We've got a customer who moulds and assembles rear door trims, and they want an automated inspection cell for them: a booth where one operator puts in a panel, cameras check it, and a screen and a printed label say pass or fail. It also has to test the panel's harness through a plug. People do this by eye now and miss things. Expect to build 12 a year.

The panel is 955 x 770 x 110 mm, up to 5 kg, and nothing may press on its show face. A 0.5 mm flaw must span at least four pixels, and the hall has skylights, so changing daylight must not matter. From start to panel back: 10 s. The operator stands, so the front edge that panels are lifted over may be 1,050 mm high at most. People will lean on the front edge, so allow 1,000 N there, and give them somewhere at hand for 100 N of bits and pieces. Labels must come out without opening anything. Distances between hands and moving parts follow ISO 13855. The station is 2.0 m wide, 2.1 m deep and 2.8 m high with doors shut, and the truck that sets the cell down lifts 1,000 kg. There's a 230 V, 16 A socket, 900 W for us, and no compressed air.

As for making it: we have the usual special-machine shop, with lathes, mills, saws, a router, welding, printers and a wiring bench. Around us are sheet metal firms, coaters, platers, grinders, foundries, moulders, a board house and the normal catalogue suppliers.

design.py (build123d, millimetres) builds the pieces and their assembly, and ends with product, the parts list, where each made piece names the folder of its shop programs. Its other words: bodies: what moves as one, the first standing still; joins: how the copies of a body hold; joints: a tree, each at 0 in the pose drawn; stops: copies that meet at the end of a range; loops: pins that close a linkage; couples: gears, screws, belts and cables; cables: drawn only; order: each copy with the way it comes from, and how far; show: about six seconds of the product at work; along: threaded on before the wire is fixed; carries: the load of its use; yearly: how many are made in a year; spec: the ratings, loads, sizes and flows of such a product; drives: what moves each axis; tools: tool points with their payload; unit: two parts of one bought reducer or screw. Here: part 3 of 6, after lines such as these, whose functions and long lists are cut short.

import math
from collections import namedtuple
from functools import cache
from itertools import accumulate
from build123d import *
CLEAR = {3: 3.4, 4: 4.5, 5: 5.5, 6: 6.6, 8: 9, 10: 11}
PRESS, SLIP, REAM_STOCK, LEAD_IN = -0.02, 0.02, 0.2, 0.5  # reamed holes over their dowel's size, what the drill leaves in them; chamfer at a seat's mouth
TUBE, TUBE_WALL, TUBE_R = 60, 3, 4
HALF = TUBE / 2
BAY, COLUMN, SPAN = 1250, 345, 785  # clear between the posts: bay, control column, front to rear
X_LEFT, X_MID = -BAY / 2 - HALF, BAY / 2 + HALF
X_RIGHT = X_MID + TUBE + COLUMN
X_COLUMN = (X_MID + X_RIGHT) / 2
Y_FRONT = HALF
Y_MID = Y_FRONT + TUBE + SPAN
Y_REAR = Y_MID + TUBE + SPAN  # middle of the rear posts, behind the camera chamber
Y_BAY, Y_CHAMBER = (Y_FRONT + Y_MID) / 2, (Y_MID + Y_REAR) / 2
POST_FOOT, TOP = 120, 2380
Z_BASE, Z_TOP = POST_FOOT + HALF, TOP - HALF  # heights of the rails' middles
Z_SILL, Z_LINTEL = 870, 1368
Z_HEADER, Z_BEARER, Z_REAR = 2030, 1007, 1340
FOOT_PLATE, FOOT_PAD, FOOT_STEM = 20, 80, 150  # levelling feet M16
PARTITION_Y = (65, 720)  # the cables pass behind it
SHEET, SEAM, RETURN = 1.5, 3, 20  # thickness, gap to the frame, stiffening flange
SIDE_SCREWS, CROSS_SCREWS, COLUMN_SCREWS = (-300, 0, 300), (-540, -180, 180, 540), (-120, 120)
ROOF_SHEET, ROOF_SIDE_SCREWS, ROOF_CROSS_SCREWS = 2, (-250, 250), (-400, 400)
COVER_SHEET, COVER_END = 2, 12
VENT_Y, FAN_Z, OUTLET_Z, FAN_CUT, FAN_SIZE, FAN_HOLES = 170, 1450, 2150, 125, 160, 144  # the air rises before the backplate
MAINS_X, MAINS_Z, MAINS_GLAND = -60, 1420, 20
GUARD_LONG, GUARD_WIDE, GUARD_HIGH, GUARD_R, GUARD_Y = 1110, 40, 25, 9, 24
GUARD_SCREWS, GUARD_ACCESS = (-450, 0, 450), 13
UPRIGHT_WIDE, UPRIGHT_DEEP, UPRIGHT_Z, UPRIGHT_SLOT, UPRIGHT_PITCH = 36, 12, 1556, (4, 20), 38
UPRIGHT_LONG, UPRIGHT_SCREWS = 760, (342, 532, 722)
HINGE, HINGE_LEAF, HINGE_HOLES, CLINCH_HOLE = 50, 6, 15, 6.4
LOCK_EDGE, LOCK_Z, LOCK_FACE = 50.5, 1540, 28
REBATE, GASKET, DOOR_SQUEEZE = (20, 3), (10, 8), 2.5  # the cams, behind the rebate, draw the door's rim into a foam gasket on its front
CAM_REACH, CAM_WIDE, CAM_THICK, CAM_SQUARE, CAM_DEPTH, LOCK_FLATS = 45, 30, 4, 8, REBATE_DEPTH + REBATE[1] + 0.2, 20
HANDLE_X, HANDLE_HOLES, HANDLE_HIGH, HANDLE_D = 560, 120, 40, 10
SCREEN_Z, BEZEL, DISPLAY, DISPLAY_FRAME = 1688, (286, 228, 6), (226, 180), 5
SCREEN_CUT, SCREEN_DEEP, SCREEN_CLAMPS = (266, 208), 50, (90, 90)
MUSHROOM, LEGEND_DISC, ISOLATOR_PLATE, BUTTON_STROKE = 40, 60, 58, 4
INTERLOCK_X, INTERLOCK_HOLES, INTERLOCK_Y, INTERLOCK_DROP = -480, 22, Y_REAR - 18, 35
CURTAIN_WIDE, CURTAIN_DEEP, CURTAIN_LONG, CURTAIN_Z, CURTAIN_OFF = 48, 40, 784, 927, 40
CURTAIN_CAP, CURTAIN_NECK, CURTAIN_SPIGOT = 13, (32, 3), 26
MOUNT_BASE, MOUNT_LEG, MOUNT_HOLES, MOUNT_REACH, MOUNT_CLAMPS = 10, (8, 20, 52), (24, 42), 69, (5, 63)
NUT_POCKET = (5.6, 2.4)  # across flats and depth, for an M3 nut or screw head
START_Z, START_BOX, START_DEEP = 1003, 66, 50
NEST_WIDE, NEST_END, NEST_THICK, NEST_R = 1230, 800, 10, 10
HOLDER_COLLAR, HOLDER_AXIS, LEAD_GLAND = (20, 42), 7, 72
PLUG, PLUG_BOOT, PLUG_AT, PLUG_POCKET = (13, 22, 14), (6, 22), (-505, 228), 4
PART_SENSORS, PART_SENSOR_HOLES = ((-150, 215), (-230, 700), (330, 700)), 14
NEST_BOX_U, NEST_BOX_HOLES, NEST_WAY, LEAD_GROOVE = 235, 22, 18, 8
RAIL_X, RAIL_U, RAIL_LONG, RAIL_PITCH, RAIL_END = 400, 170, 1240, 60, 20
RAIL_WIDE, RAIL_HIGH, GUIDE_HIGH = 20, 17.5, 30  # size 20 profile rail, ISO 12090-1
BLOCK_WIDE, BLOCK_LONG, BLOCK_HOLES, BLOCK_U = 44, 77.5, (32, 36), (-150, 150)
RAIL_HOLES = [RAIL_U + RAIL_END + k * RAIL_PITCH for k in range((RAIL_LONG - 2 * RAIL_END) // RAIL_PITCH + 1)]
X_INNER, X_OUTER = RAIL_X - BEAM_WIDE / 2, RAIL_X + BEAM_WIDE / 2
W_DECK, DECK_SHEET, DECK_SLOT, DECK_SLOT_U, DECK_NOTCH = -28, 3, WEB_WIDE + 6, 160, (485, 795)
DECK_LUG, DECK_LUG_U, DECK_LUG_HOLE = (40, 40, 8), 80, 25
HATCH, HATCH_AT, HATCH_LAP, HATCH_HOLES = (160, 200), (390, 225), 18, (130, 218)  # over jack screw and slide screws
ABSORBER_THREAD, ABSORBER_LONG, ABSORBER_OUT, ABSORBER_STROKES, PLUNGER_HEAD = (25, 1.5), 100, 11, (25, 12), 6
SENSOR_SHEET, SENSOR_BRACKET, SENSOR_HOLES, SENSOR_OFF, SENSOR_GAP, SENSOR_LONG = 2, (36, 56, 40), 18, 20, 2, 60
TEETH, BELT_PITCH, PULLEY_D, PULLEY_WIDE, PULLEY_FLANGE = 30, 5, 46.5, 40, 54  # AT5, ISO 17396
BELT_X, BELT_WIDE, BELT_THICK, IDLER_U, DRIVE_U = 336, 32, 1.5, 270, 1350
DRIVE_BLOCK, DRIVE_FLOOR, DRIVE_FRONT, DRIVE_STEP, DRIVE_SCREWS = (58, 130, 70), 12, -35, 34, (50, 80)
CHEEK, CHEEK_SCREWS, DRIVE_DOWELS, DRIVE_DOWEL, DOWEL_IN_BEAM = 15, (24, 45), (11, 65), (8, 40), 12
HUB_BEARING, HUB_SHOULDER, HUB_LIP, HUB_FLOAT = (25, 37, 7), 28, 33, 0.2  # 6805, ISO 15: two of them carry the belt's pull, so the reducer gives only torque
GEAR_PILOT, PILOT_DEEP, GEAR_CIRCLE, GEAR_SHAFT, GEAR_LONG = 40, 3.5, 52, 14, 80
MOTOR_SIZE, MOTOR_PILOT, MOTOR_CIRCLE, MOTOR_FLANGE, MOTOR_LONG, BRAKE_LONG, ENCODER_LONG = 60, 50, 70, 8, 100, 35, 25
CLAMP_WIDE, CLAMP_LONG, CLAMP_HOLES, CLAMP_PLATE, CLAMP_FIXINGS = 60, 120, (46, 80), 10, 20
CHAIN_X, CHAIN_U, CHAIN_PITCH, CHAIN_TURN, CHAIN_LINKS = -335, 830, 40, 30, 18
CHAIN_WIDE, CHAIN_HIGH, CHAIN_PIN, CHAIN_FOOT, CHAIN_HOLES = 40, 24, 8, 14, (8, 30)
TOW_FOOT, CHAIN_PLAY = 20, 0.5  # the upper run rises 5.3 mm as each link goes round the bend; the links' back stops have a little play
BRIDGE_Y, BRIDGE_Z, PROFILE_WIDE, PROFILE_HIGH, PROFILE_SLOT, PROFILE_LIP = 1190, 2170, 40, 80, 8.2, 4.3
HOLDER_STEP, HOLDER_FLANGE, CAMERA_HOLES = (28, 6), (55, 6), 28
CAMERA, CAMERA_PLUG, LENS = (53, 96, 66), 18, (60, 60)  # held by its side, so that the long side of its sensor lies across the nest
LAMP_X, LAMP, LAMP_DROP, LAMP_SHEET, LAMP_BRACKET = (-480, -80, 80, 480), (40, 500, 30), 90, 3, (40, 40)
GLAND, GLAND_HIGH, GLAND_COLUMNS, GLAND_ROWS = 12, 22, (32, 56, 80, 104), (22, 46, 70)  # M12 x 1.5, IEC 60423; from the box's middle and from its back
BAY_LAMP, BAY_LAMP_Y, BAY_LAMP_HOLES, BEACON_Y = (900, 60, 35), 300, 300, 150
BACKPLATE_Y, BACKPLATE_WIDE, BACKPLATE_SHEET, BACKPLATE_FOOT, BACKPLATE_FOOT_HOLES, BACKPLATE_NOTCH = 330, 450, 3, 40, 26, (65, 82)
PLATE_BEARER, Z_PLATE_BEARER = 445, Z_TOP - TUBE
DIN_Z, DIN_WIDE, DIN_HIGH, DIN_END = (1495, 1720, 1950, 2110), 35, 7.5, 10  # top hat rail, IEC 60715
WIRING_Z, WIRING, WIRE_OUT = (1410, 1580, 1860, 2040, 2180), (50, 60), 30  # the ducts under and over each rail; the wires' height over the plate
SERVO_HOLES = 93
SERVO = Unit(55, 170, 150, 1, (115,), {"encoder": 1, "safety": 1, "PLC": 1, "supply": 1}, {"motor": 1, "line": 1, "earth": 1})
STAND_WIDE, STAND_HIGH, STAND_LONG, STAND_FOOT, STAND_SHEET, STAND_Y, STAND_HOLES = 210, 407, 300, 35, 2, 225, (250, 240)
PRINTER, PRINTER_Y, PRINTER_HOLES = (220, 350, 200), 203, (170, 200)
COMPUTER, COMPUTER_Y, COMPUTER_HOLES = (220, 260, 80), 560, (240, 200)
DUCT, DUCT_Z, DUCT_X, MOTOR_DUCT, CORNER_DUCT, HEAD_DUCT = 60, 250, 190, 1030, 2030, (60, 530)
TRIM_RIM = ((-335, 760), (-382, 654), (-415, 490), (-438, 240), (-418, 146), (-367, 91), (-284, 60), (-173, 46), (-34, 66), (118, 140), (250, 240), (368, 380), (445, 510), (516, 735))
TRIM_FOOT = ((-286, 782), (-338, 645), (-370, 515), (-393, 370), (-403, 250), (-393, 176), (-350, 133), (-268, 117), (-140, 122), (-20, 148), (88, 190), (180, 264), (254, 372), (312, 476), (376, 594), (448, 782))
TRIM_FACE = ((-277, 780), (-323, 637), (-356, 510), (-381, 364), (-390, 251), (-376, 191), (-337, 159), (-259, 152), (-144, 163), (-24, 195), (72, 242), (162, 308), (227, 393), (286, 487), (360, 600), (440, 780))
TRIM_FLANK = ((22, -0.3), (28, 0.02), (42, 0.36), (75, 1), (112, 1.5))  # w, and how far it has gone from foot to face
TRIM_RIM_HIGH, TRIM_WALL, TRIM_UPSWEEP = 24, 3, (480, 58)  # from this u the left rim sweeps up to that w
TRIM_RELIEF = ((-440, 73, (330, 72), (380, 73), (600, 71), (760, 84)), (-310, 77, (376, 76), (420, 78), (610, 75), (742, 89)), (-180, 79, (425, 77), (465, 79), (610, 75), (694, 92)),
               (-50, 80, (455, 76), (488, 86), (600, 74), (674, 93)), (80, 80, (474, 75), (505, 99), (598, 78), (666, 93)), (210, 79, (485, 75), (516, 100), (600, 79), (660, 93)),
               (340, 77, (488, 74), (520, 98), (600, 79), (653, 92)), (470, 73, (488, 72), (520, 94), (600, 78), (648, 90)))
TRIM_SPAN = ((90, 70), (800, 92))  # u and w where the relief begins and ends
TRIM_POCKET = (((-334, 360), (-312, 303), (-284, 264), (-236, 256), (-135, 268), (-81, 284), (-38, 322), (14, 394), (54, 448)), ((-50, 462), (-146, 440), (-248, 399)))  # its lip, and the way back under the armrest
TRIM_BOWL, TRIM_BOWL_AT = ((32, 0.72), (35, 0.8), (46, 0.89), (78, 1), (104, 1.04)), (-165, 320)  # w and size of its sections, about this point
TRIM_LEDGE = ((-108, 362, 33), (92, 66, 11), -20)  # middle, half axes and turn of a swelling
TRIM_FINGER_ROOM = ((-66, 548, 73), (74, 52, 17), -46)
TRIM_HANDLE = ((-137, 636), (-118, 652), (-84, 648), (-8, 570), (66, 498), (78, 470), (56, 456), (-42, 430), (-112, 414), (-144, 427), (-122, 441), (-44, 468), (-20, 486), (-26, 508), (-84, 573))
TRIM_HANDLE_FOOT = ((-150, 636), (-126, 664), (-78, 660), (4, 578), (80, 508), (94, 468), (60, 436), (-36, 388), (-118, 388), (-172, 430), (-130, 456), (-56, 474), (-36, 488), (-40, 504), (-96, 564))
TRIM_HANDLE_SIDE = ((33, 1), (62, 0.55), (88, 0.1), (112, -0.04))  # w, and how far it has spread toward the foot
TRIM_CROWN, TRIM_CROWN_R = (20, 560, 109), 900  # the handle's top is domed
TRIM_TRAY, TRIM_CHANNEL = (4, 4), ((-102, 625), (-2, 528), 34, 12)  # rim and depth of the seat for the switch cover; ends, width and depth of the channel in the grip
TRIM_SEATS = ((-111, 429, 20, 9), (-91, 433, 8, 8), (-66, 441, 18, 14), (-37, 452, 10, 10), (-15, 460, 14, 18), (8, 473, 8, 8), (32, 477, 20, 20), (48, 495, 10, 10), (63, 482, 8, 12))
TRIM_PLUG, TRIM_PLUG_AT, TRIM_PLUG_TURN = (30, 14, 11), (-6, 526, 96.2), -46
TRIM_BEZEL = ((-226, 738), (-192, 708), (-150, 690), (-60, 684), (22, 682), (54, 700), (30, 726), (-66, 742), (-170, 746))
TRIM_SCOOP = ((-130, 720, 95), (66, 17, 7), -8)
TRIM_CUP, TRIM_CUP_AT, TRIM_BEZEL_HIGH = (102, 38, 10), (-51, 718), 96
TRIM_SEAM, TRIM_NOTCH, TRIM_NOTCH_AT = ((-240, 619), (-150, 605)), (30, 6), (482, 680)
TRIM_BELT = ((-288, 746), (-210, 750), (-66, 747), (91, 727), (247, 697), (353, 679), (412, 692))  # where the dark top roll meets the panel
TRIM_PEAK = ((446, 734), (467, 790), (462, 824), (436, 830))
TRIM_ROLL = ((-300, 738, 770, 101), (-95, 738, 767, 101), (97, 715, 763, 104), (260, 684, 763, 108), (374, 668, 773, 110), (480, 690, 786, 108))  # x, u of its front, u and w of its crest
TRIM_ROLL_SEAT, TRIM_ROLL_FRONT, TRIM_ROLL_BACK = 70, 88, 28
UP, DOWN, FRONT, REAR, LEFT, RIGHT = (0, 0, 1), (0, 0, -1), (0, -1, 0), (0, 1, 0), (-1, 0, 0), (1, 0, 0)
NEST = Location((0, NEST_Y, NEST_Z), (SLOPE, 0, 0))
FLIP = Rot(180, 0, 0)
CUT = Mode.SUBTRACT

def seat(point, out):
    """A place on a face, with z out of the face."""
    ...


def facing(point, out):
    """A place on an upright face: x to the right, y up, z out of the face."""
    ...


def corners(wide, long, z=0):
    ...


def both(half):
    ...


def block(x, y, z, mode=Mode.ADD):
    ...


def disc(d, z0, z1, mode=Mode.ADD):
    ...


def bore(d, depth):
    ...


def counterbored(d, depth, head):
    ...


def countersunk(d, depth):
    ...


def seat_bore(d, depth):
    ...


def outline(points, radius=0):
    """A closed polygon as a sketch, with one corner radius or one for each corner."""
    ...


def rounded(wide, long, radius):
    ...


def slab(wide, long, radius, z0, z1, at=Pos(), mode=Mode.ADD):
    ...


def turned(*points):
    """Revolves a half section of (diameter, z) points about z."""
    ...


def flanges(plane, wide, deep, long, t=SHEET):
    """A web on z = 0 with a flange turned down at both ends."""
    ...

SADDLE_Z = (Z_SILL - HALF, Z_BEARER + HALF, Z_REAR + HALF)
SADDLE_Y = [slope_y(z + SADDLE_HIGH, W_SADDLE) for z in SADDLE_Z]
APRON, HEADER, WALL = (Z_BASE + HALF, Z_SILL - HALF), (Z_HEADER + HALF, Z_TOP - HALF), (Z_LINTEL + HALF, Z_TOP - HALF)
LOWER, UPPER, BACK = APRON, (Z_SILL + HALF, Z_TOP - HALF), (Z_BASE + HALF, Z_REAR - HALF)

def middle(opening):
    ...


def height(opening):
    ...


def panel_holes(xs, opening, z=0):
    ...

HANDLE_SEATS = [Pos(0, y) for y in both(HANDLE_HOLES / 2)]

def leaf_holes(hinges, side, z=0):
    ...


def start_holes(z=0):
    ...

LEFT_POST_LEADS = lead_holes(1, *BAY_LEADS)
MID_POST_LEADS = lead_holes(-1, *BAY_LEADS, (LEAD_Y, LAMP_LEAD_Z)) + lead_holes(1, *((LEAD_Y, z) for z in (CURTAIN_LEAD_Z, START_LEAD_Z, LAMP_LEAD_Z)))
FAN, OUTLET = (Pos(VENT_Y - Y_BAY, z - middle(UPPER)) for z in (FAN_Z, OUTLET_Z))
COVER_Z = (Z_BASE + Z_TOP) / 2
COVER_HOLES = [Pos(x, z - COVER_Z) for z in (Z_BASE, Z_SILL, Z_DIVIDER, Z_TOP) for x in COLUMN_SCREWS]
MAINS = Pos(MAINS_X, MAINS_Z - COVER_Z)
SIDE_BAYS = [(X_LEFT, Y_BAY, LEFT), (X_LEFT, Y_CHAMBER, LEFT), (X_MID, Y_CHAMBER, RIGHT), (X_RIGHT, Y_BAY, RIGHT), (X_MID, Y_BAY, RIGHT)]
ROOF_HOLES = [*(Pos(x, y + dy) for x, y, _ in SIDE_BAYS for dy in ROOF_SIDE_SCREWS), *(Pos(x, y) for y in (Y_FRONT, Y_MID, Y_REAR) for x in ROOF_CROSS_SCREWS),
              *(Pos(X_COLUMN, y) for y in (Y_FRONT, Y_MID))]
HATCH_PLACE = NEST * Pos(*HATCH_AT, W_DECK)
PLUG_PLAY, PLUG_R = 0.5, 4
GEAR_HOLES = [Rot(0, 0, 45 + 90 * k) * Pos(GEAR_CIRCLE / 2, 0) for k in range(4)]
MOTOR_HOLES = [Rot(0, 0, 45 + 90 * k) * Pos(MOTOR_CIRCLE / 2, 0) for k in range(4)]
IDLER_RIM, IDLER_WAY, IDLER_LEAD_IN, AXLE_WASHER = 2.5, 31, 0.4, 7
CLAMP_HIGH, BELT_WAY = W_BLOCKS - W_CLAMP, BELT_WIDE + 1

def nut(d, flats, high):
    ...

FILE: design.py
def gasket(span, opening):
    """Unsqueezed, with its sticky face on z = 0."""
    wide, high = span - 1, height(opening) - 1
    with BuildPart() as piece:
        with BuildSketch():
            Rectangle(wide, high)
            Rectangle(wide - 2 * GASKET[0], high - 2 * GASKET[0], mode=CUT)
        extrude(amount=GASKET[1])
    return piece.part


def clinch_nut(d=5, hole=CLINCH_HOLE, body=8.7):
    with BuildPart() as piece:
        turned((d, -0.9), (hole, -0.9), (hole, 0), (body, 0), (body, 2), (d, 2))
    return piece.part


def make_earth_stud():
    with BuildPart() as piece:
        turned((0, 0), (6, 0), (6, 15.4), (4.8, 16), (0, 16))
    return piece.part


def grommet(hole, way):
    rim = hole + 3
    with BuildPart() as piece:
        turned((way, 1.5), (rim, 1.5), (rim, 0), (hole, 0), (hole, -TUBE_WALL), (hole + 1, -TUBE_WALL), (hole - 1, -TUBE_WALL - 2), (way, -TUBE_WALL - 2))
    return piece.part


def make_levelling_foot():
    with BuildPart() as piece:
        turned((0, 0), (FOOT_PAD, 0), (FOOT_PAD, 8), (30, 22), (16, 22), (16, FOOT_STEM - 1), (14, FOOT_STEM), (0, FOOT_STEM))
        with BuildSketch(Plane.XY.offset(22)):
            RegularPolygon(12, 6, major_radius=False)
        extrude(amount=12)
    return piece.part


# ---------------------------------------------------------------- guide, drive and chain
def make_guide_rail():
    half = RAIL_WIDE / 2
    side = [(half, 0), (half, 6), (half - 3, 8.5), (half - 3, 11), (half, 13.5), (half, RAIL_HIGH - 1.5), (half - 1.5, RAIL_HIGH)]
    with BuildPart() as piece:
        extrude(Plane.XZ * outline(side + [(-x, z) for x, z in side[::-1]]), RAIL_LONG, dir=REAR)
        with Locations(*((0, u - RAIL_U, RAIL_HIGH) for u in RAIL_HOLES)):
            bore(6, RAIL_HIGH)
            bore(9.5, 8.5)
    return piece.part


def make_guide_block():
    half, low = RAIL_WIDE / 2 + 0.05, 4.6 - GUIDE_HIGH
    way = [(half, 0), (half, 6), (half - 3, 8.5), (half - 3, 11), (half, 13.5), (half, RAIL_HIGH + 0.05)]
    with BuildPart() as piece:
        block(both(BLOCK_WIDE / 2), both(50.5 / 2), (low, 0))
        block(both(BLOCK_WIDE / 2 - 0.5), both(BLOCK_LONG / 2), (low, -0.6))
        extrude(Plane.XZ * Pos(0, -GUIDE_HIGH) * outline(way + [(-x, z) for x, z in way[::-1]]), BLOCK_LONG, both=True, mode=CUT)
        with Locations(*corners(*BLOCK_HOLES)):
            bore(5, 6)
        with Locations(seat((0, -BLOCK_LONG / 2, -6), FRONT)):
            for d, z0, z1 in ((8, 0, 5), (4.5, 5, 8), (6.5, 8, 12)):  # grease nipple
                disc(d, z0, z1)
    return piece.part


PLUNGER_D, PLUNGER_IN = 8, 20


def absorber(stroke):
    with BuildPart() as piece:
        disc(ABSORBER_THREAD[0], -ABSORBER_LONG, 0)
        bore(PLUNGER_D + 0.1, PLUNGER_IN + stroke + 1)
    return piece.part


def plunger(stroke):
    with BuildPart() as piece:
        disc(PLUNGER_D, -PLUNGER_IN, stroke)
        disc(2 * PLUNGER_D, stroke, stroke + PLUNGER_HEAD)
    return piece.part


def make_end_sensor():
    with BuildPart() as piece:
        turned((0, 0), (12, 0), (12, 10 - SENSOR_LONG), (10, 10 - SENSOR_LONG), (10, -SENSOR_LONG), (0, -SENSOR_LONG))
    return piece.part


X_REDUCER = X_INNER - CHEEK - DRIVE_BLOCK[0]
PULLEY_AT, HUB_BEARINGS_AT = BELT_X - PULLEY_WIDE / 2 - X_REDUCER, (DRIVE_FLOOR - HUB_BEARING[2], DRIVE_BLOCK[0])  # from the reducer's face
SHAFT, SHAFT_KEY, KEY_LONG = (4.5, 35), 5, 25  # parallel key, DIN 6885
HUB_D, HUB_SCREW = 36, seat((11.5, 5, -68.5), REAR)


def make_reducer_housing():
    with BuildPart() as piece:
        disc(MOTOR_SIZE, -50, 0)
        turned((0, 0), (GEAR_PILOT - 0.03, 0), (GEAR_PILOT - 0.03, 3 - LEAD_IN), (GEAR_PILOT - 2 * LEAD_IN, 3), (0, 3))
        slab(MOTOR_SIZE, MOTOR_SIZE, 4, -GEAR_LONG, -50)
        disc(17.1, -10, 3, CUT)
        disc(46, -46, -10, CUT)
        disc(28, -GEAR_LONG, -46, CUT)
        disc(HUB_D + 3, -GEAR_LONG, -61, CUT)
        with Locations(HUB_SCREW * Pos(0, 0, MOTOR_SIZE / 2)):
            bore(8, MOTOR_SIZE / 2)
        disc(MOTOR_PILOT, -GEAR_LONG, 3.5 - GEAR_LONG, CUT)
        with Locations(*GEAR_HOLES):
            bore(5, 9.5)
        with Locations(*(Pos(0, 0, -GEAR_LONG) * FLIP * hole for hole in MOTOR_HOLES)):
            bore(5, 12)
    return piece.part


def key_slot(wide, mode):
    plane = Plane((GEAR_SHAFT / 2 - 3, 0, middle(SHAFT)), x_dir=UP, z_dir=RIGHT)
    with BuildSketch(plane) as sketch:
        SlotOverall(KEY_LONG, wide)
    extrude(sketch.sketch, SHAFT_KEY, mode=mode)


def make_reducer_output():
    with BuildPart() as piece:
        turned((0, -34), (44, -34), (44, -10.1), (17, -10.1), (17, SHAFT[0]), (GEAR_SHAFT, SHAFT[0]), (GEAR_SHAFT, SHAFT[1] - LEAD_IN), (GEAR_SHAFT - 2 * LEAD_IN, SHAFT[1]), (0, SHAFT[1]))
        key_slot(SHAFT_KEY - 0.02, CUT)  # P9
    return piece.part


def make_reducer_input():
    with BuildPart() as piece:
        turned((GEAR_SHAFT, -75), (HUB_D, -75), (HUB_D, -62), (27.8, -62), (27.8, -46), (10, -46), (10, -34.5), (0, -34.5), (0, -49), (GEAR_SHAFT, -49))
        block((0, HUB_D), both(0.75), (-75, -55), CUT)
        with Locations(HUB_SCREW):
            disc(7.5, 0, HUB_D, CUT)
            bore(CLEAR[4], 5)
            bore(4, HUB_D)
    return piece.part


def make_shaft_key():
    with BuildPart() as piece:
        key_slot(SHAFT_KEY, Mode.ADD)
    return piece.part


def make_drive_pulley():
    hub, wide = HUB_BEARING[0] + 0.01, HUB_BEARING[2]  # k5
    first, second = DRIVE_FLOOR - PULLEY_AT, HUB_BEARINGS_AT[1] - PULLEY_AT
    with BuildPart() as piece:
        disc(PULLEY_D, 0, PULLEY_WIDE)
        with PolarLocations(PULLEY_D / 2, TEETH):
            block(both(1.2), both(1.35), (0, PULLEY_WIDE), CUT)
        disc(PULLEY_FLANGE, 0, IDLER_RIM)
        disc(PULLEY_FLANGE, PULLEY_WIDE - IDLER_RIM, PULLEY_WIDE)
        for z0, z1 in ((first, 0), (PULLEY_WIDE, second)):
            disc(HUB_SHOULDER, z0, z1)
        for z, way in ((first, -1), (second, 1)):
            turned((0, z), (hub, z), (hub, z + way * (wide - LEAD_IN)), (hub - 2 * LEAD_IN, z + way * wide), (0, z + way * wide))
        with Locations(Pos(0, 0, first - wide) * FLIP):
            seat_bore(GEAR_SHAFT + SLIP, 2 * PULLEY_WIDE)
        block((0, GEAR_SHAFT / 2 + 2.3), both(SHAFT_KEY / 2 + 0.01), (first - wide, second + wide), CUT)
    return piece.part


def motor_body(z0, z1):
    """The square body, with its corners relieved for the flange screws."""
    half, cut = MOTOR_SIZE / 2, 19
    plan = [(half, -cut), (half, cut), (cut, cut), (cut, half), (-cut, half), (-cut, cut), (-half, cut), (-half, -cut), (-cut, -cut), (-cut, -half), (cut, -half), (cut, -cut)]
    extrude(Pos(0, 0, z0) * outline(plan, 3), z1 - z0)


def make_motor_stator():
    with BuildPart() as piece:
        slab(MOTOR_SIZE, MOTOR_SIZE, 4, -MOTOR_FLANGE, 0)
        disc(MOTOR_PILOT - 0.03, 0, 3)
        motor_body(-MOTOR_LONG, -MOTOR_FLANGE)
        block((MOTOR_SIZE / 2, MOTOR_SIZE / 2 + 16), both(11), (-90, -60))  # power and brake socket
        disc(GEAR_SHAFT + 0.1, -MOTOR_LONG, 3, CUT)
        disc(31, 12 - MOTOR_LONG, -14, CUT)
        with Locations(*MOTOR_HOLES):
            bore(CLEAR[5], MOTOR_FLANGE)
    return piece.part


def make_motor_rotor():
    with BuildPart() as piece:
        disc(GEAR_SHAFT, -MOTOR_LONG - BRAKE_LONG - 10, 30)
        disc(30, 12.1 - MOTOR_LONG, -14.1)
    return piece.part


def make_motor_brake():
    with BuildPart() as piece:
        motor_body(-BRAKE_LONG, 0)
        Hole(GEAR_SHAFT / 2 + 0.05)
    return piece.part


def make_motor_encoder():
    with BuildPart() as piece:
        motor_body(-ENCODER_LONG, 0)
        block((MOTOR_SIZE / 2, MOTOR_SIZE / 2 + 12), both(9), (-21, -4))  # encoder socket
        bore(GEAR_SHAFT + 0.1, 11)
    return piece.part


def make_belt():  # an open length whose ends meet in the clamp; drawn closed and without teeth
    with BuildPart() as piece:
        with BuildSketch(Plane.YZ):
            SlotCenterToCenter(DRIVE_U - IDLER_U, PULLEY_D + 2 * BELT_THICK)
            SlotCenterToCenter(DRIVE_U - IDLER_U, PULLEY_D, mode=CUT)
        extrude(amount=BELT_WIDE / 2, both=True)
    return piece.part


def make_clamp_plate():
    with BuildPart() as piece:
        block(both(CLAMP_WIDE / 2), both(CLAMP_LONG / 2), (-CLAMP_PLATE, 0))
        with GridLocations(0, BELT_PITCH, 1, CLAMP_LONG // BELT_PITCH - 1):
            block(both(BELT_WAY / 2), both(1.35), (-1.2, 0), CUT)
        with Locations(*corners(*CLAMP_HOLES)):
            Hole(5 / 2)
    return piece.part


def chain_cheeks(at, reach, outer):
    """A pair of side plates from the pin at y = at to y = reach: outer ones have eyes, inner ones pins."""
    near, far = (CHAIN_WIDE / 2 - 3, CHAIN_WIDE / 2) if outer else (CHAIN_WIDE / 2 - 6.2, CHAIN_WIDE / 2 - 3.2)
    for side in both(1):
        block((side * near, side * far), (at, reach), both(CHAIN_HIGH / 2))
        with Locations(seat((0, at, 0), (side, 0, 0))):
            disc(CHAIN_HIGH, near, far)
            if outer:
                disc(CHAIN_PIN + 0.2, near, far, CUT)
            else:
                disc(CHAIN_PIN, far, CHAIN_WIDE / 2)


def chain_walls(y0, y1):
    for side in both(1):
        block((side * (CHAIN_WIDE / 2 - 6.2), side * CHAIN_WIDE / 2), (y0, y1), both(CHAIN_HIGH / 2))


def make_chain_link():
    with BuildPart() as piece:
        chain_cheeks(0, CHAIN_PITCH / 2, True)
        chain_cheeks(CHAIN_PITCH, CHAIN_PITCH / 2, False)
        chain_walls(13, CHAIN_PITCH - 13)
        for side in both(1):
            block(both(CHAIN_WIDE / 2), (15, CHAIN_PITCH - 15), (side * (CHAIN_HIGH / 2 - 2.5), side * CHAIN_HIGH / 2))
    return piece.part


def chain_end(way, foot):
    with BuildPart() as piece:
        chain_cheeks(0, way * 20, way > 0)
        chain_walls(way * 15, way * 45)
        block(both(CHAIN_WIDE / 2), (way * 15, way * 45), (-foot, 6 - CHAIN_FOOT))
        with Locations(*((x, way * CHAIN_HOLES[1], 6 - CHAIN_FOOT) for x in both(CHAIN_HOLES[0]))):
            bore(CLEAR[5], foot)
    return piece.part


def make_chain_anchor():
    return chain_end(-1, CHAIN_FOOT)


def make_chain_driver():
    return chain_end(1, TOW_FOOT)


# ---------------------------------------------------------------- on the nest
def flat_box(wide, long, high, holes):
    with BuildPart() as piece:
        slab(wide, long, 3, 0, high)
        with Locations(*((x, 0, high) for x in both(holes))):
            counterbored(4, high, high - 5)
    return piece.part


def make_part_sensor():
    """Measures up to the back of the trim panel. The shuttle starts only if all three read within 1.5 mm of a seated panel, which clears the lintel by 6 mm."""
    with BuildPart() as piece:
        add(flat_box(42, 20, 10, PART_SENSOR_HOLES))
        slab(14, 10, 3, 9.5, 10, mode=CUT)
    return piece.part


def make_nest_box():
    return flat_box(60, 40, 16, NEST_BOX_HOLES)


def heat_insert(d, hole, long):
    with BuildPart() as piece:
        disc(hole, -long, 0)
        Hole(d / 2)
    return piece.part


def make_lead_gland():
    with BuildPart() as piece:
        turned((3.7, -6), (8, -6), (8, 0), (11, 0), (11, 14), (13, 14), (13, 26), (12, 26), (12, LEAD_GLAND - 14), (7, LEAD_GLAND), (3.7, LEAD_GLAND))
    return piece.part


PLUG_TAIL = seat((0, PLUG[1] / 2, (PLUG_POCKET + PLUG[2]) / 2), REAR)


def make_test_plug():
    with BuildPart() as piece:
        slab(PLUG[0], PLUG[1], PLUG_R, 0, PLUG[2])
        fillet(piece.edges().group_by(Axis.Z)[-1], 1.5)
        block(both(2), (-8, 4), (PLUG[2], PLUG[2] + 1.5))
        with Locations(PLUG_TAIL):
            disc(PLUG_BOOT[0], -1, PLUG_BOOT[1])
    return piece.part

def paced(points, like=None, closed=False):
    """A spline that passes its points at the pace of another outline, so that a loft between them doesn't twist."""
    like = [*(like or points)]
    steps = (math.dist(a, b) for a, b in zip(like, like[1:] + like[:closed]))
    return Edge.make_spline([Vector(*p) for p in points], periodic=closed, parameters=[0, *accumulate(steps)])


def trim_section(points, w, *back, like=None):
    with BuildSketch(Plane.XY.offset(w)) as sketch:
        with BuildLine():
            add(paced(points, like))
            Polyline(points[-1], *back, points[0])
        make_face()
    return sketch.sketch


def trim_loop(points, w, like=None):
    with BuildSketch(Plane.XY.offset(w)) as sketch:
        with BuildLine():
            add(paced(points, like, closed=True))
        make_face()
    return sketch.sketch


def inset(points, by):
    """A trim outline, drawn in toward the panel's middle."""
    return [(x - by * x / 450, u - by * (u - 430) / 380) for x, u in points]


def between(a, b, share):
    return [(p[0] + (q[0] - p[0]) * share, p[1] + (q[1] - p[1]) * share) for p, q in zip(a, b)]


@cache
def trim_relief():
    """All that lies under the show face: belly, armrest, hollow and shoulder."""
    start, end = TRIM_SPAN
    with BuildPart() as relief:
        for x, belly, foot, crest, hollow, crease in TRIM_RELIEF:
            with BuildSketch(Plane.YZ.offset(x)):
                with BuildLine():
                    Bezier(start, (middle((start[0], foot[0])), 2 * belly - middle((start[1], foot[1]))), foot)
                    Bezier(foot, (foot[0] + 4, crest[1]), crest)
                    Bezier(crest, (middle((crest[0], hollow[0])), crest[1]), (middle((crest[0], hollow[0])), hollow[1]), hollow)
                    Bezier(hollow, (middle((hollow[0], crease[0])) + 10, hollow[1]), crease)
                    Polyline(crease, (end[0], crease[1]), (end[0], 0), (start[0], 0), start)
                make_face()
        loft()
    return relief.part


def trim_bowl(wall=0):
    """The room in the map pocket, or with a wall its outside."""
    with BuildPart() as bowl:
        for w, size in TRIM_BOWL:
            lip, back = (between(len(edge) * [TRIM_BOWL_AT], edge, size + wall / 60) for edge in TRIM_POCKET)
            with BuildSketch(Plane.XY.offset(w - wall)):
                with BuildLine():
                    Spline(*lip)
                    Spline(lip[-1], *back, lip[0])
                make_face()
        loft()
    return bowl.part


def swelling(at, half_axes, turn, wall=0):
    with BuildPart() as ball:
        Sphere(1, rotation=(0, 90, 0))
        scale(by=tuple(half + wall for half in half_axes))
    return Location(at, (0, 0, turn)) * ball.part


def trim_crown(drop=0):
    with BuildPart() as dome:
        with Locations(Pos(*TRIM_CROWN) * Pos(0, 0, -TRIM_CROWN_R - drop)):
            Sphere(TRIM_CROWN_R, rotation=(90, 0, 0))
    return dome.part


def trim_handle():
    """The V of the pull handle: the upper arm is the grip, the lower one runs out into the pocket. Its switch cover is not fitted yet."""
    (rim, tray), (start, end, wide, deep), low, top = TRIM_TRAY, TRIM_CHANNEL, TRIM_HANDLE_SIDE[1][0], TRIM_CROWN[2]
    points = [Vector(*p) for p in TRIM_HANDLE]
    inner = [p + (c - a).normalized().cross(Vector(UP)) * rim for a, p, c in zip(points[-1:] + points, points, points[1:] + points)]
    with BuildSketch(Plane.XY.offset(low)) as channel:
        SlotCenterPoint(between([start], [end], 0.5)[0], end, wide)
    with BuildSketch(Plane.XY.offset(low)) as seats:
        for x, u, long, across in TRIM_SEATS:
            with Locations((x, u)):
                RectangleRounded(long, across, 3, rotation=18)
    with BuildPart() as handle:
        loft([trim_loop(between(TRIM_HANDLE, TRIM_HANDLE_FOOT, share), w, TRIM_HANDLE) for w, share in TRIM_HANDLE_SIDE])
        add(trim_crown(), mode=Mode.INTERSECT)
        for plan, depth in ((trim_loop(inner, low, TRIM_HANDLE), tray), (channel.sketch, deep), (seats.sketch, deep + 2)):
            add(extrude(plan, top, dir=UP, mode=Mode.PRIVATE) - trim_crown(depth), mode=CUT)
    return handle.part


def roll_plan(gap=0):
    (x, u), far = TRIM_BELT[0], TRIM_PEAK[-1][1]
    return trim_section([(a + gap, b - gap) for a, b in TRIM_BELT + TRIM_PEAK], TRIM_ROLL_SEAT, (x + 16 - 40 * gap, far))


def cup_plan(wall, w):
    with BuildSketch(Plane.XY.offset(w)) as sketch:
        Ellipse(TRIM_CUP[0] / 2 - wall, TRIM_CUP[1] / 2 - wall, rotation=-4)
    return sketch.sketch


def make_trim_panel():
    back = [(462, TRIM_RIM[-1][1]), (462, 792), (-297, 792), (-297, TRIM_RIM[0][1])]
    rim = lambda w, by: trim_section(inset(TRIM_RIM, by), w, *inset(back, by), like=TRIM_RIM)
    flank = lambda w, share, by=0: trim_section(inset(between(TRIM_FOOT, TRIM_FACE, share), by), w, like=TRIM_FACE)
    under = lambda depth: Pos(0, 0, -depth) * trim_relief()
    with BuildSketch() as seam:
        SlotCenterPoint(*TRIM_SEAM, 3)
    with BuildSketch(Plane.YZ) as upsweep:
        (start, high), low = TRIM_UPSWEEP, TRIM_RIM_HIGH - TRIM_WALL
        with BuildLine():
            Bezier((start, low), (middle((start, NEST_END)), TRIM_RIM_HIGH + TRIM_WALL), (NEST_END, high))
            Polyline((NEST_END, high), (NEST_END, low), (start, low))
        make_face()
    with BuildPart() as piece:
        loft([flank(*row) for row in TRIM_FLANK])
        add(trim_relief(), mode=Mode.INTERSECT)
        add(extrude(seam.sketch, TRIM_BEZEL_HIGH, mode=Mode.PRIVATE) - under(TRIM_WALL / 2), mode=CUT)
        loft([rim(0, 0), rim(TRIM_RIM_HIGH - 7, 0), rim(TRIM_RIM_HIGH - 2, 2), rim(TRIM_RIM_HIGH, 7)], ruled=True)
        add(extrude(upsweep.sketch, NEST_WIDE / 2, dir=LEFT, mode=Mode.PRIVATE) & extrude(rim(0, 4), TRIM_ROLL_SEAT, dir=UP, mode=Mode.PRIVATE))
        slab(*TRIM_NOTCH, 2, 0, TRIM_RIM_HIGH, Pos(*TRIM_NOTCH_AT), CUT)
        add(trim_bowl(), mode=CUT)
        add(swelling(*TRIM_LEDGE))
        add(trim_handle())
        add(swelling(*TRIM_FINGER_ROOM), mode=CUT)
        extrude(trim_loop(TRIM_BEZEL, TRIM_BEZEL_HIGH), TRIM_BEZEL_HIGH - TRIM_ROLL_SEAT, dir=DOWN)
        add(swelling(*TRIM_SCOOP), mode=CUT)
        extrude(Pos(*TRIM_CUP_AT) * cup_plan(-0.2, TRIM_BEZEL_HIGH), -TRIM_CUP[2], mode=CUT)
        extrude(roll_plan(0.5), TRIM_ROLL_SEAT, dir=UP, mode=CUT)
        # The back is hollow; its ribs and clips are left out
        extrude(rim(0, 2 * TRIM_WALL), TRIM_RIM_HIGH - TRIM_WALL - 1, dir=UP, mode=CUT)
        hollow = loft([flank(10, 0, 8), flank(TRIM_ROLL_SEAT - TRIM_WALL, 1, 6)], mode=Mode.PRIVATE)
        add(hollow - trim_bowl(TRIM_WALL) - swelling(*TRIM_FINGER_ROOM, TRIM_WALL), mode=CUT)
    return piece.part


def make_trim_roll():
    """The dark upper moulding of the trim panel; it widens and sweeps up to a peak at the door's rear edge."""
    with BuildPart() as piece:
        for x, front, u, w in TRIM_ROLL:
            back = u + TRIM_ROLL_BACK
            with BuildSketch(Plane.YZ.offset(x)):
                with BuildLine():
                    Bezier((front, TRIM_ROLL_FRONT), (middle((front, u)), w), (u, w))
                    Bezier((u, w), (back, w), (back, TRIM_ROLL_SEAT - 2))
                    Polyline((back, TRIM_ROLL_SEAT - 2), (front, TRIM_ROLL_SEAT - 2), (front, TRIM_ROLL_FRONT))
                make_face()
        loft()
        extrude(roll_plan(), TRIM_ROLL_SEAT, dir=UP, mode=Mode.INTERSECT)
    return piece.part


def make_trim_cup():
    """The black cup of the trim panel's door release."""
    with BuildPart() as piece:
        extrude(cup_plan(0, 0), TRIM_CUP[2])
        loft([cup_plan(8, 2), cup_plan(2, TRIM_CUP[2])], mode=CUT)
    return piece.part


def make_trim_plug():
    """The pale plug of the switch harness, which lies in the open grip."""
    with BuildPart() as piece:
        slab(*TRIM_PLUG[:2], 3, 0, TRIM_PLUG[2])
        fillet(piece.edges().group_by(Axis.Z)[-1], 2)
    return piece.part


# ---------------------------------------------------------------- door fittings and controls: the panel's face lies on z = 0
def hinge_leaf(side):
    knuckles = ((-HINGE / 2, -10.2), (10.2, HINGE / 2)) if side < 0 else ((-10, 10),)
    with BuildPart() as piece:
        block((side * (HINGE_LEAF + 0.3), side * HINGE / 2), both(HINGE / 2), (0, HINGE_LEAF))
        for y0, y1 in knuckles:
            block((side * 2, side * HINGE_HOLES), (y0, y1), (0, HINGE_LEAF))
            with Locations(seat((0, 0, HINGE_LEAF), REAR)):
                disc(2 * HINGE_LEAF - 0.2, y0, y1)
        with Locations(seat((0, 0, HINGE_LEAF), REAR)):
            if side < 0:
                disc(5, -HINGE / 2, HINGE / 2)
            else:
                disc(5.1, -HINGE / 2, HINGE / 2, CUT)
        with Locations(*leaf_holes([Pos()], side, HINGE_LEAF)):
            countersunk(5, HINGE_LEAF)
    return piece.part


def make_lock_housing():
    with BuildPart() as piece:
        turned((12.1, 4), (LOCK_FACE - 3, 4), (LOCK_FACE, 2), (LOCK_FACE, 0), (22, 0), (22, -16), (19, -16), (19, 0.3 - CAM_DEPTH), (12.1, 0.3 - CAM_DEPTH))
        for side in both(1):
            block(both(LOCK_FACE), (side * LOCK_FLATS / 2, side * LOCK_FACE), (-16, 0), CUT)
    return piece.part


def make_lock_spindle():
    with BuildPart() as piece:
        disc(12, -CAM_DEPTH, 3)
        slab(CAM_SQUARE, CAM_SQUARE, 0.8, 0.2 - CAM_DEPTH - CAM_THICK, -CAM_DEPTH)
        block(both(4), both(1), (-4, 3), CUT)
        with Locations(Pos(0, 0, 0.2 - CAM_DEPTH - CAM_THICK) * FLIP):
            bore(5, 12)
    return piece.part


def make_door_handle():
    half, high = HANDLE_HOLES / 2, HANDLE_HIGH - HANDLE_D / 2
    with BuildPart() as piece:
        with BuildLine(Plane.YZ) as bow:
            FilletPolyline((-half, 0), (-half, high), (half, high), (half, 0), radius=1.5 * HANDLE_D)
        with BuildSketch():
            with Locations(HANDLE_SEATS[0]):
                Circle(HANDLE_D / 2)
        sweep(path=bow.line)
        with Locations(*(hole * FLIP for hole in HANDLE_SEATS)):
            bore(5, 12)
    return piece.part


SCREEN_OPENING = [both(size / 2 + DISPLAY_FRAME) for size in DISPLAY]
SCREEN_CLAMP_SEATS = [Pos(x, 0, -SCREEN_DEEP) * Rot(0, 0, turn) * Pos(0, SCREEN_CLAMPS[1]) for turn in (0, 180) for x in both(SCREEN_CLAMPS[0])]


def make_screen():
    with BuildPart() as piece:
        slab(BEZEL[0], BEZEL[1], 4, 0, BEZEL[2])
        chamfer(piece.edges().group_by(Axis.Z)[-1], 2)
        slab(SCREEN_CUT[0] - 2, SCREEN_CUT[1] - 2, 3, -SCREEN_DEEP, 0)
        block(*SCREEN_OPENING, (BEZEL[2] - 4, BEZEL[2]), CUT)
        with Locations(*(place * FLIP for place in SCREEN_CLAMP_SEATS)):
            bore(4, 10)
    return piece.part


def make_screen_glass():
    with BuildPart() as piece:
        block(both(DISPLAY[0] / 2), both(DISPLAY[1] / 2), (0, 2))
    return piece.part


def make_screen_seal():
    with BuildPart() as piece:
        block(*SCREEN_OPENING, (0, 3))
        block(both(DISPLAY[0] / 2), both(DISPLAY[1] / 2), (0, 3), CUT)
    return piece.part


CLAMP_HEEL = 1


def make_screen_clamp():
    """A strap with its heel on the screen's back and its toe on the door; the screw draws it between them."""
    reach = SCREEN_CUT[1] / 2 - SCREEN_CLAMPS[1] + 2
    with BuildPart() as piece:
        block(both(8), (-12, reach + 5), (-4 - CLAMP_HEEL, -CLAMP_HEEL))
        block(both(8), (-12, -8), (-CLAMP_HEEL, 0))
        block(both(8), (reach, reach + 5), (-CLAMP_HEEL, SCREEN_DEEP - SHEET))
        Hole(CLEAR[4] / 2)
    return piece.part


def barrel():
    """The threaded 22 mm barrel of a panel device."""
    disc(22, -16, 0)


def keyed_barrel():
    barrel()
    block(both(1.4), (0, 12.5), (0.3 - SHEET, 0))


def make_contact_block():
    with BuildPart() as piece:
        disc(30, 0, 16)
        slab(30, 42, 3, 16, 52)
        disc(22, 0, 15.5, CUT)
    return piece.part


def make_stop_base():
    with BuildPart() as piece:
        keyed_barrel()
        disc(LEGEND_DISC, 0, 1.5)
        disc(30, 1.5, 16)
        disc(20.1, 2, 16, CUT)
    return piece.part


def mushroom(stem, foot, top):
    turned((0, stem), (20, stem), (20, foot), (MUSHROOM, foot), (MUSHROOM, top - 6), (MUSHROOM - 4, top - 3), (MUSHROOM - 16, top - 0.6), (12, top), (0, top))


def make_stop_head():
    with BuildPart() as piece:
        mushroom(2 + BUTTON_STROKE, 16 + BUTTON_STROKE, 38)
        disc(14, 32, 38, CUT)
    return piece.part


def make_stop_key():
    """The release lock with its key, and the spare key that hangs from it."""
    with BuildPart() as piece:
        disc(14, 32, 39)
        extrude(Plane.YZ * Pos(0, 48) * rounded(20, 20, 6), 1, both=True)
        extrude(Plane.YZ * outline([(-6, 46), (-6, 54), (-32, 60), (-62, 53), (-62, 47), (-32, 40)], 1), 1, both=True)
    return piece.part


def make_lamp_base():
    with BuildPart() as piece:
        barrel()
        slab(30, 50, 2, 0, 2, Pos(0, 9))
        disc(29, 2, 8)
    return piece.part


def make_lamp_lens():
    with BuildPart() as piece:
        turned((0, 0), (25, 0), (24, 4), (16, 7), (0, 7))
    return piece.part


def make_isolator_base():
    with BuildPart() as piece:
        keyed_barrel()
        slab(ISOLATOR_PLATE, ISOLATOR_PLATE, 3, 0, 5)
        bore(8.1, 10)
        disc(8.1, 0, 5, CUT)
    return piece.part


def make_isolator_face():
    with BuildPart() as piece:
        slab(ISOLATOR_PLATE - 6, ISOLATOR_PLATE - 6, 2, 0, 3)
        Hole(8.1 / 2)
    return piece.part


def make_isolator_knob():
    with BuildPart() as piece:
        disc(8, -9, 8.1)
        turned((0, 8.1), (42, 8.1), (42, 14), (38, 18), (0, 18))
        slab(12, 42, 4, 17, 32)
    return piece.part


def make_start_box():
    with BuildPart() as piece:
        slab(START_BOX, START_BOX, 6, 0, START_DEEP)
        chamfer(piece.edges().group_by(Axis.Z)[-1], 2)
        disc(30, START_DEEP, START_DEEP + 8)
        disc(20.1, START_DEEP - 6, START_DEEP + 8, CUT)
        with Locations(seat((0, -START_BOX / 2, START_DEEP / 2), FRONT)):
            disc(14, 0, 12)  # gland
        with Locations(*start_holes(START_DEEP)):
            counterbored(4, START_DEEP, 5)
    return piece.part


def make_start_button():
    with BuildPart() as piece:
        mushroom(START_DEEP - 6 + BUTTON_STROKE, START_DEEP + 8 + BUTTON_STROKE, START_DEEP + 26)
    return piece.part


CURTAIN_WINDOW = (CURTAIN_WIDE / 2 - 2, CURTAIN_WIDE / 2), both(12), (0, CURTAIN_LONG)


def make_curtain_bar():
    with BuildPart() as piece:
        slab(CURTAIN_WIDE, CURTAIN_DEEP, 4, 0, CURTAIN_LONG)
        block(*CURTAIN_WINDOW, CUT)
    return piece.part


def make_curtain_window():
    with BuildPart() as piece:
        block(*CURTAIN_WINDOW)
    return piece.part


SPIGOT_END = CURTAIN_CAP + MOUNT_BASE + 2


def make_curtain_cap():
    with BuildPart() as piece:
        slab(CURTAIN_WIDE, CURTAIN_DEEP, 4, 0, CURTAIN_CAP - CURTAIN_NECK[1])
        disc(CURTAIN_NECK[0], 0, CURTAIN_CAP)
        disc(CURTAIN_SPIGOT, CURTAIN_CAP, SPIGOT_END)
        disc(12, SPIGOT_END - 10, SPIGOT_END, CUT)
    return piece.part


def make_curtain_mount():
    """A slit ring on a bracket; the outer of its two cross screws draws it shut."""
    with BuildPart() as piece:
        block((0, MOUNT_REACH), both(MOUNT_LEG[1] / 2), (0, MOUNT_BASE))
        block((0, MOUNT_LEG[0]), both(MOUNT_LEG[1] / 2), (0, MOUNT_LEG[2]))
        with Locations((CURTAIN_OFF, 0)):
            disc(CURTAIN_DEEP - 2, 0, MOUNT_BASE)
            Hole(CURTAIN_SPIGOT / 2)
        block((CURTAIN_OFF, MOUNT_REACH), both(0.5), (0, MOUNT_BASE), CUT)
        for out in (FRONT, REAR):
            for x in MOUNT_CLAMPS:
                mouth = facing(Vector(x, 0, MOUNT_BASE / 2) + Vector(out) * MOUNT_LEG[1] / 2, out)
                with BuildSketch(mouth):
                    RegularPolygon(NUT_POCKET[0] / 2, 6, major_radius=False)
                extrude(amount=-NUT_POCKET[1], mode=CUT)
                with Locations(mouth):
                    bore(CLEAR[3], MOUNT_LEG[1] / 2)
        with Locations(*(seat((MOUNT_LEG[0], 0, z), RIGHT) for z in MOUNT_HOLES)):
            counterbored(5, MOUNT_LEG[0], 3)
    return piece.part


CURTAIN_PLUG = 34


def make_curtain_plug():
    with BuildPart() as piece:
        turned((0, -8), (12, -8), (12, 0), (14, 0), (14, 9), (17, 9), (17, CURTAIN_PLUG - 6), (9, CURTAIN_PLUG), (0, CURTAIN_PLUG))
        with Locations(seat((0, 0, 20), RIGHT)):
            disc(9, 0, 24)
    return piece.part


def make_upright():
    with BuildPart() as piece:
        flanges(Plane.XZ, UPRIGHT_WIDE, UPRIGHT_DEEP, UPRIGHT_LONG, 2)
        with GridLocations(UPRIGHT_WIDE / 2, UPRIGHT_PITCH, 2, UPRIGHT_LONG // UPRIGHT_PITCH):
            block(both(UPRIGHT_SLOT[0] / 2), both(UPRIGHT_SLOT[1] / 2), (-2, 0), CUT)
        with Locations(*((0, z - UPRIGHT_LONG / 2) for z in UPRIGHT_SCREWS)):
            disc(9, -UPRIGHT_DEEP, 0)
            bore(CLEAR[4], UPRIGHT_DEEP)
    return piece.part


def make_interlock():
    high = INTERLOCK_DROP + 9
    with BuildPart() as piece:
        slab(60, 18, 2, 0, high)
        with Locations(*((x, 0, high) for x in both(INTERLOCK_HOLES))):
            counterbored(4, high, high - 20)
    return piece.part


def make_interlock_actuator():
    with BuildPart() as piece:
        slab(60, 18, 2, -32, 0)
        with Locations(*((x, 0) for x in both(INTERLOCK_HOLES))):
            bore(4, 12)
    return piece.part


# ---------------------------------------------------------------- optics, lamps and the cabinet's units
def make_slot_nut():
    side = [(6.7, -PROFILE_LIP), (6.7, -8.5), (4.2, -11.2)]
    with BuildPart() as piece:
        extrude(Plane.YZ * outline(side + [(-y, z) for y, z in side[::-1]]), 10, both=True)
        Hole(8 / 2)
    return piece.part


def make_camera():
    """Its mounting face lies on z = 0; it looks along -y."""
    with BuildPart() as piece:
        with BuildSketch(Plane.XZ):
            with Locations((0, CAMERA[2] / 2)):
                RectangleRounded(CAMERA[0], CAMERA[2], 4)
        extrude(amount=CAMERA[1] / 2, both=True)
        block(both(9), (CAMERA[1] / 2, CAMERA[1] / 2 + 10), (CAMERA[2] / 2 - 8, CAMERA[2] / 2 + 8))  # RJ45 socket
        with Locations(seat((0, CAMERA[1] / 2, CAMERA[2] / 2 - CAMERA_PLUG), REAR)):
            disc(10, 0, 10)  # socket for trigger in and exposure out
        with Locations(seat((0, -CAMERA[1] / 2, CAMERA[2] / 2), FRONT)):
            bore(42, 8)
        with Locations(*(FLIP * hole for hole in corners(CAMERA_HOLES, CAMERA_HOLES))):
            bore(4, 8)
    return piece.part


def make_lens():
    d, long = LENS
    with BuildPart() as piece:
        turned((0, -5), (42, -5), (42, 0), (d - 10, 0), (d - 10, 10), (d, 12), (d, 34), (d - 4, 35), (d - 4, 46), (d, 47), (d, long), (d - 6, long), (d - 18, long - 8), (0, long - 5))
    return piece.part


LAMP_WINDOW = (3 - LAMP[0], -3), both(LAMP[1] / 2 - 5), (-LAMP[2] / 2, 4 - LAMP[2] / 2)


def make_lamp_bar():
    """Its pivot lies on x = 0."""
    with BuildPart() as piece:
        block((-LAMP[0], 0), both(LAMP[1] / 2), both(LAMP[2] / 2))
        block(*LAMP_WINDOW, CUT)
        with Locations(seat((0, 0, 0), RIGHT)):
            bore(6, 12)
    return piece.part


def make_lamp_diffuser():
    with BuildPart() as piece:
        block(*LAMP_WINDOW)
    return piece.part


def make_cable_gland():
    with BuildPart() as piece:
        turned((6.6, -8), (GLAND, -8), (GLAND, 5.5), (16.8, 5.5), (16.8, 16), (GLAND, GLAND_HIGH), (6.6, GLAND_HIGH))
        add(nut(GLAND, 15, 3.5))
    return piece.part


def make_bay_lamp():
    with BuildPart() as piece:
        block(both(BAY_LAMP[0] / 2), both(BAY_LAMP[1] / 2), (-BAY_LAMP[2], 0))
        fillet(piece.edges().filter_by(Axis.X).group_by(Axis.Z)[0], 15)
        with Locations(*((x, 0) for x in both(BAY_LAMP_HOLES))):
            bore(5, 12)
    return piece.part


BEACON_BASE, BEACON_TIER = 50, 40


def make_beacon_base():
    with BuildPart() as piece:
        barrel()
        turned((0, 0), (44, 0), (50, 15), (50, BEACON_BASE), (0, BEACON_BASE))
    return piece.part


def make_beacon_lens():
    with BuildPart() as piece:
        disc(50, 0, BEACON_TIER)
        chamfer(piece.edges().filter_by(GeomType.CIRCLE), 1.5)
    return piece.part


def vent(deep):
    with BuildPart() as piece:
        slab(FAN_SIZE, FAN_SIZE, 6, 0, 8)
        slab(FAN_CUT - 1, FAN_CUT - 1, 4, -deep, 0)
        disc(FAN_CUT - 9, -deep, 4, CUT)
        with GridLocations(0, 10, 1, 11):
            block(both(55), both(3), (3, 8), CUT)
        with Locations(*corners(FAN_HOLES, FAN_HOLES)):
            Hole(CLEAR[4] / 2)
    return piece.part


def make_mains_gland():
    with BuildPart() as piece:
        turned((10, -10), (MAINS_GLAND, -10), (MAINS_GLAND, 0), (27, 0), (27, 5), (21, 5), (21, 8), (25, 8), (25, 22), (17, 28), (10, 28))
    return piece.part


PLUG_D, PLUG_LONG = 54, 135


def make_mains_plug():  # IEC 60309, 16 A
    with BuildPart() as piece:
        turned((0, 0), (22, 0), (30, 22), (PLUG_D, 35), (PLUG_D, 98), (43.5, 98), (43.5, PLUG_LONG), (38, PLUG_LONG), (38, 100), (0, 100))
        with PolarLocations(8.75, 3):
            disc(5, 100, PLUG_LONG - 6)
    return piece.part


def din_rail(long):
    half = DIN_WIDE / 2
    side = [(13.5, 0), (13.5, DIN_HIGH - 1), (half, DIN_HIGH - 1), (half, DIN_HIGH), (12.5, DIN_HIGH), (12.5, 1)]
    with BuildPart() as piece:
        extrude(Plane.YZ * outline(side + [(-y, z) for y, z in side[::-1]]), long / 2, both=True)
        with Locations(*((x, 0) for x in both(long / 2 - DIN_END))):
            Hole(CLEAR[5] / 2)
    return piece.part


def wiring_duct(long):  # drawn in one with its lid, and with a window for each row of fingers
    wide, deep = WIRING
    with BuildPart() as piece:
        block(both(long / 2), both(wide / 2), (0, deep))
        block(both(long), both(wide / 2 - 2), (2, deep - 2), CUT)
        block(both(long / 2 - 3), both(wide), (5, deep - 5), CUT)
    return piece.part


def wire_entries(unit):
    """A mouth for each way, in the top and in the bottom."""
    for side, ways in ((1, unit.top), (-1, unit.bottom)):
        if count := sum(ways.values()):
            with Locations(*(seat((unit.wide * ((k + 0.5) / count - 0.5), side * unit.high / 2, WIRE_OUT), (0, side, 0)) for k in range(count))):
                bore(min(0.6 * unit.wide / count, 7), 3)


def din_unit(unit):
    """A unit that clips on a top hat rail."""
    step = unit.deep - 12
    with BuildPart() as piece:
        block(both(unit.wide / 2), both(unit.high / 2), (3.5, step))
        block(both(unit.wide / 2), both(unit.high / 2 - 16), (step, unit.deep))
        block(both(unit.wide), both(DIN_WIDE / 2), (DIN_HIGH - 1, DIN_HIGH), CUT)
        block(both(unit.wide), both(DIN_WIDE / 2 - 3), (0, DIN_HIGH), CUT)
        wire_entries(unit)
    return piece.part


def make_servo_drive():
    with BuildPart() as piece:
        block(both(SERVO.wide / 2), both(SERVO.high / 2), (0, SERVO.deep))
        block(both(SERVO.wide / 2), both(SERVO_HOLES + 8), (0, 3))
        with Locations((SERVO.wide / 2, 0, SERVO.deep / 3)), GridLocations(0, 10, 1, 15):
            block((-10, 0), both(2.5), both(SERVO.deep / 4), CUT)
        wire_entries(SERVO)
        with Locations(*((0, y) for y in both(SERVO_HOLES))):
            Hole(CLEAR[5] / 2)
    return piece.part


def make_computer():
    wide, long, high = COMPUTER
    with BuildPart() as piece:
        block(both(wide / 2), both(long / 2), (0, high))
        block(both(COMPUTER_HOLES[0] / 2 + 10), both(long / 2), (0, 2))
        with GridLocations(12, 0, 17, 1):
            block(both(3.5), both(long), (high - 14, high), CUT)
        with Locations(*corners(*COMPUTER_HOLES)):
            Hole(CLEAR[5] / 2)
    return piece.part


PRINTER_THREADS = [Pos(0, STAND_Y - PRINTER_Y) * hole * FLIP for hole in corners(*PRINTER_HOLES)]


def make_printer():
    wide, long, high = PRINTER
    with BuildPart() as piece:
        block(both(wide / 2), both(long / 2), (0, high))
        fillet(piece.edges().filter_by(Axis.Y).group_by(Axis.Z)[-1], 15)
        block(both(60), (-long / 2, 20 - long / 2), (50, 58), CUT)
        with Locations(*PRINTER_THREADS):
            bore(5, 12)
    return piece.part


def duct(long):  # drawn in one with its snap-on lid
    with BuildPart() as piece:
        slab(DUCT, DUCT, 3, 0, long)
        slab(DUCT - 4, DUCT - 4, 1, 0, long, mode=CUT)
    return piece.part


# ================================================================ where the copies stand
def each(places, piece):
    return [place * piece for place in places]


def raised(places, z):
    return [place * Pos(0, 0, z) for place in places]


def behind(places, z):
    """The places on the far side of a sheet of that thickness."""
    return [place * Pos(0, 0, -z) * FLIP for place in places]


def within(parents, places):
    return [parent * place for parent in (parents if isinstance(parents, list) else [parents]) for place in places]


# ---------------------------------------------------------------- frame
POSTS = {(X_LEFT, Y_FRONT): "Left post-1", (X_MID, Y_FRONT): "Middle post-1", (X_RIGHT, Y_FRONT): "Right post-1", (X_MID, Y_REAR): "Hinge post-1",
         (X_LEFT, Y_REAR): "Plain post-1", (X_RIGHT, Y_MID): "Plain post-2", (X_LEFT, Y_MID): "Plain post-3", (X_MID, Y_MID): "Plain post-4"}
POST_PLACES = [Pos(x, y) for x, y in POSTS]
FEET = POST_PLACES[:6]
Z_FOOT_PLATE, FOOT_NUT = POST_FOOT - FOOT_PLATE, 14.8
SIDE_RAILS = [Location((x, y, 0), (0, 0, 90 * out[0])) for x, y, out in SIDE_BAYS]
CROSS_RAILS = ((Y_FRONT, Z_BASE), (Y_MID, Z_BASE), (Y_MID, Z_BEARER), (Y_MID, Z_LINTEL))
COLUMN_RAILS = ((Y_FRONT, Z_BASE), (Y_MID, Z_BASE), (Y_FRONT, Z_SILL), (Y_MID, Z_SILL))
COLUMN_TOP_RAILS = [Pos(X_COLUMN, y, Z_TOP) for y in (Y_FRONT, Y_MID)]
BEARER_AT = Pos(X_COLUMN, BACKPLATE_Y + HALF, Z_PLATE_BEARER)
DECK_LUGS = [NEST * Location((k * BAY / 2, DECK_LUG_U, W_DECK - DECK_SHEET), (0, 0, 90 + 90 * k)) for k in both(1)]
PARTITION = facing((X_MID + HALF, middle(PARTITION_Y), middle(LOWER)), RIGHT)
SADDLES = [Pos(x, y, z) for y, z in zip(SADDLE_Y, SADDLE_Z) for x in both(RAIL_X)]

# ---------------------------------------------------------------- panels
APRON_AT, HEADER_AT, WALL_AT = facing((0, 0, middle(APRON)), FRONT), facing((0, 0, middle(HEADER)), FRONT), facing((0, Y_MID - HALF, middle(WALL)), FRONT)
INFILLS = {"Apron-1": (APRON_AT, APRON), "Header-1": (HEADER_AT, HEADER), "Rear wall-1": (WALL_AT, WALL)}
BRIMS = [at * Rot(0, 0, turn) * Pos(0, height(opening) / 2 - SEAM) for at, opening in INFILLS.values() for turn in (0, 180)]
INFILL_SCREWS = [at * hole for at, opening in INFILLS.values() for hole in behind(panel_holes(CROSS_SCREWS, opening), TUBE + SHEET)]
UPPER_SKINS, LOWER_SKINS = ([facing((x + out[0] * (HALF + SHEET), y, middle(opening)), out) for x, y, out in SIDE_BAYS[:4]] for opening in (UPPER, LOWER))
BAY_WALLS, SIDE_LINERS = ([facing((k * (BAY / 2 - SHEET), y, middle(UPPER)), (-k, 0, 0)) for k in both(1)] for y in (Y_BAY, Y_CHAMBER))
REAR_COVER, REAR_LINER = facing((0, Y_REAR + HALF + SHEET, middle(BACK)), REAR), facing((0, Y_REAR - HALF - SHEET, middle(BACK)), FRONT)
COLUMN_COVER, ROOF = facing((X_COLUMN, Y_MID + HALF + COVER_SHEET, COVER_Z), REAR), Pos(0, 0, TOP + ROOF_SHEET)
LINER_SCREWS = [*within(BAY_WALLS, panel_holes(SIDE_SCREWS, UPPER)), *within(REAR_LINER, panel_holes(CROSS_SCREWS, BACK)),
                *(place for place in within(SIDE_LINERS, panel_holes(SIDE_SCREWS, UPPER)) if place.position.Z < Z_LINTEL or place.position.Y > Y_CHAMBER + 1)]
SIDE_SKIN_SCREWS = [*within(UPPER_SKINS, panel_holes(SIDE_SCREWS, UPPER)), *within(LOWER_SKINS, panel_holes(SIDE_SCREWS, LOWER)), *within(REAR_COVER, panel_holes(CROSS_SCREWS, BACK))]
COVER_SCREWS, ROOF_SCREWS = within(COLUMN_COVER, COVER_HOLES), within(ROOF, ROOF_HOLES)
SKIN_SCREWS = SIDE_SKIN_SCREWS + COVER_SCREWS + ROOF_SCREWS
GUARD_SEATS = [Pos(x, GUARD_Y, Z_SILL + HALF - TUBE_WALL) * FLIP for x in GUARD_SCREWS]
UPRIGHT = facing((X_RIGHT, -UPRIGHT_DEEP, UPRIGHT_Z + UPRIGHT_LONG / 2), FRONT)
UPRIGHT_SEATS = [UPRIGHT * Pos(0, z - UPRIGHT_LONG / 2) for z in UPRIGHT_SCREWS]
GROMMETS = within(POST_PLACES[0], LEFT_POST_LEADS) + within(POST_PLACES[1], MID_POST_LEADS)
CABINET_SKIN = UPPER_SKINS[3]
VENT_SCREWS = within([CABINET_SKIN * FAN, CABINET_SKIN * OUTLET], corners(FAN_HOLES, FAN_HOLES, 8))
HATCH_SCREWS = within(HATCH_PLACE, corners(*HATCH_HOLES, SHEET))
MAINS_AT = COLUMN_COVER * MAINS
MAINS_PLUG = seat((MAINS_AT.position.X, Y_CHAMBER, PLUG_D / 2), REAR)
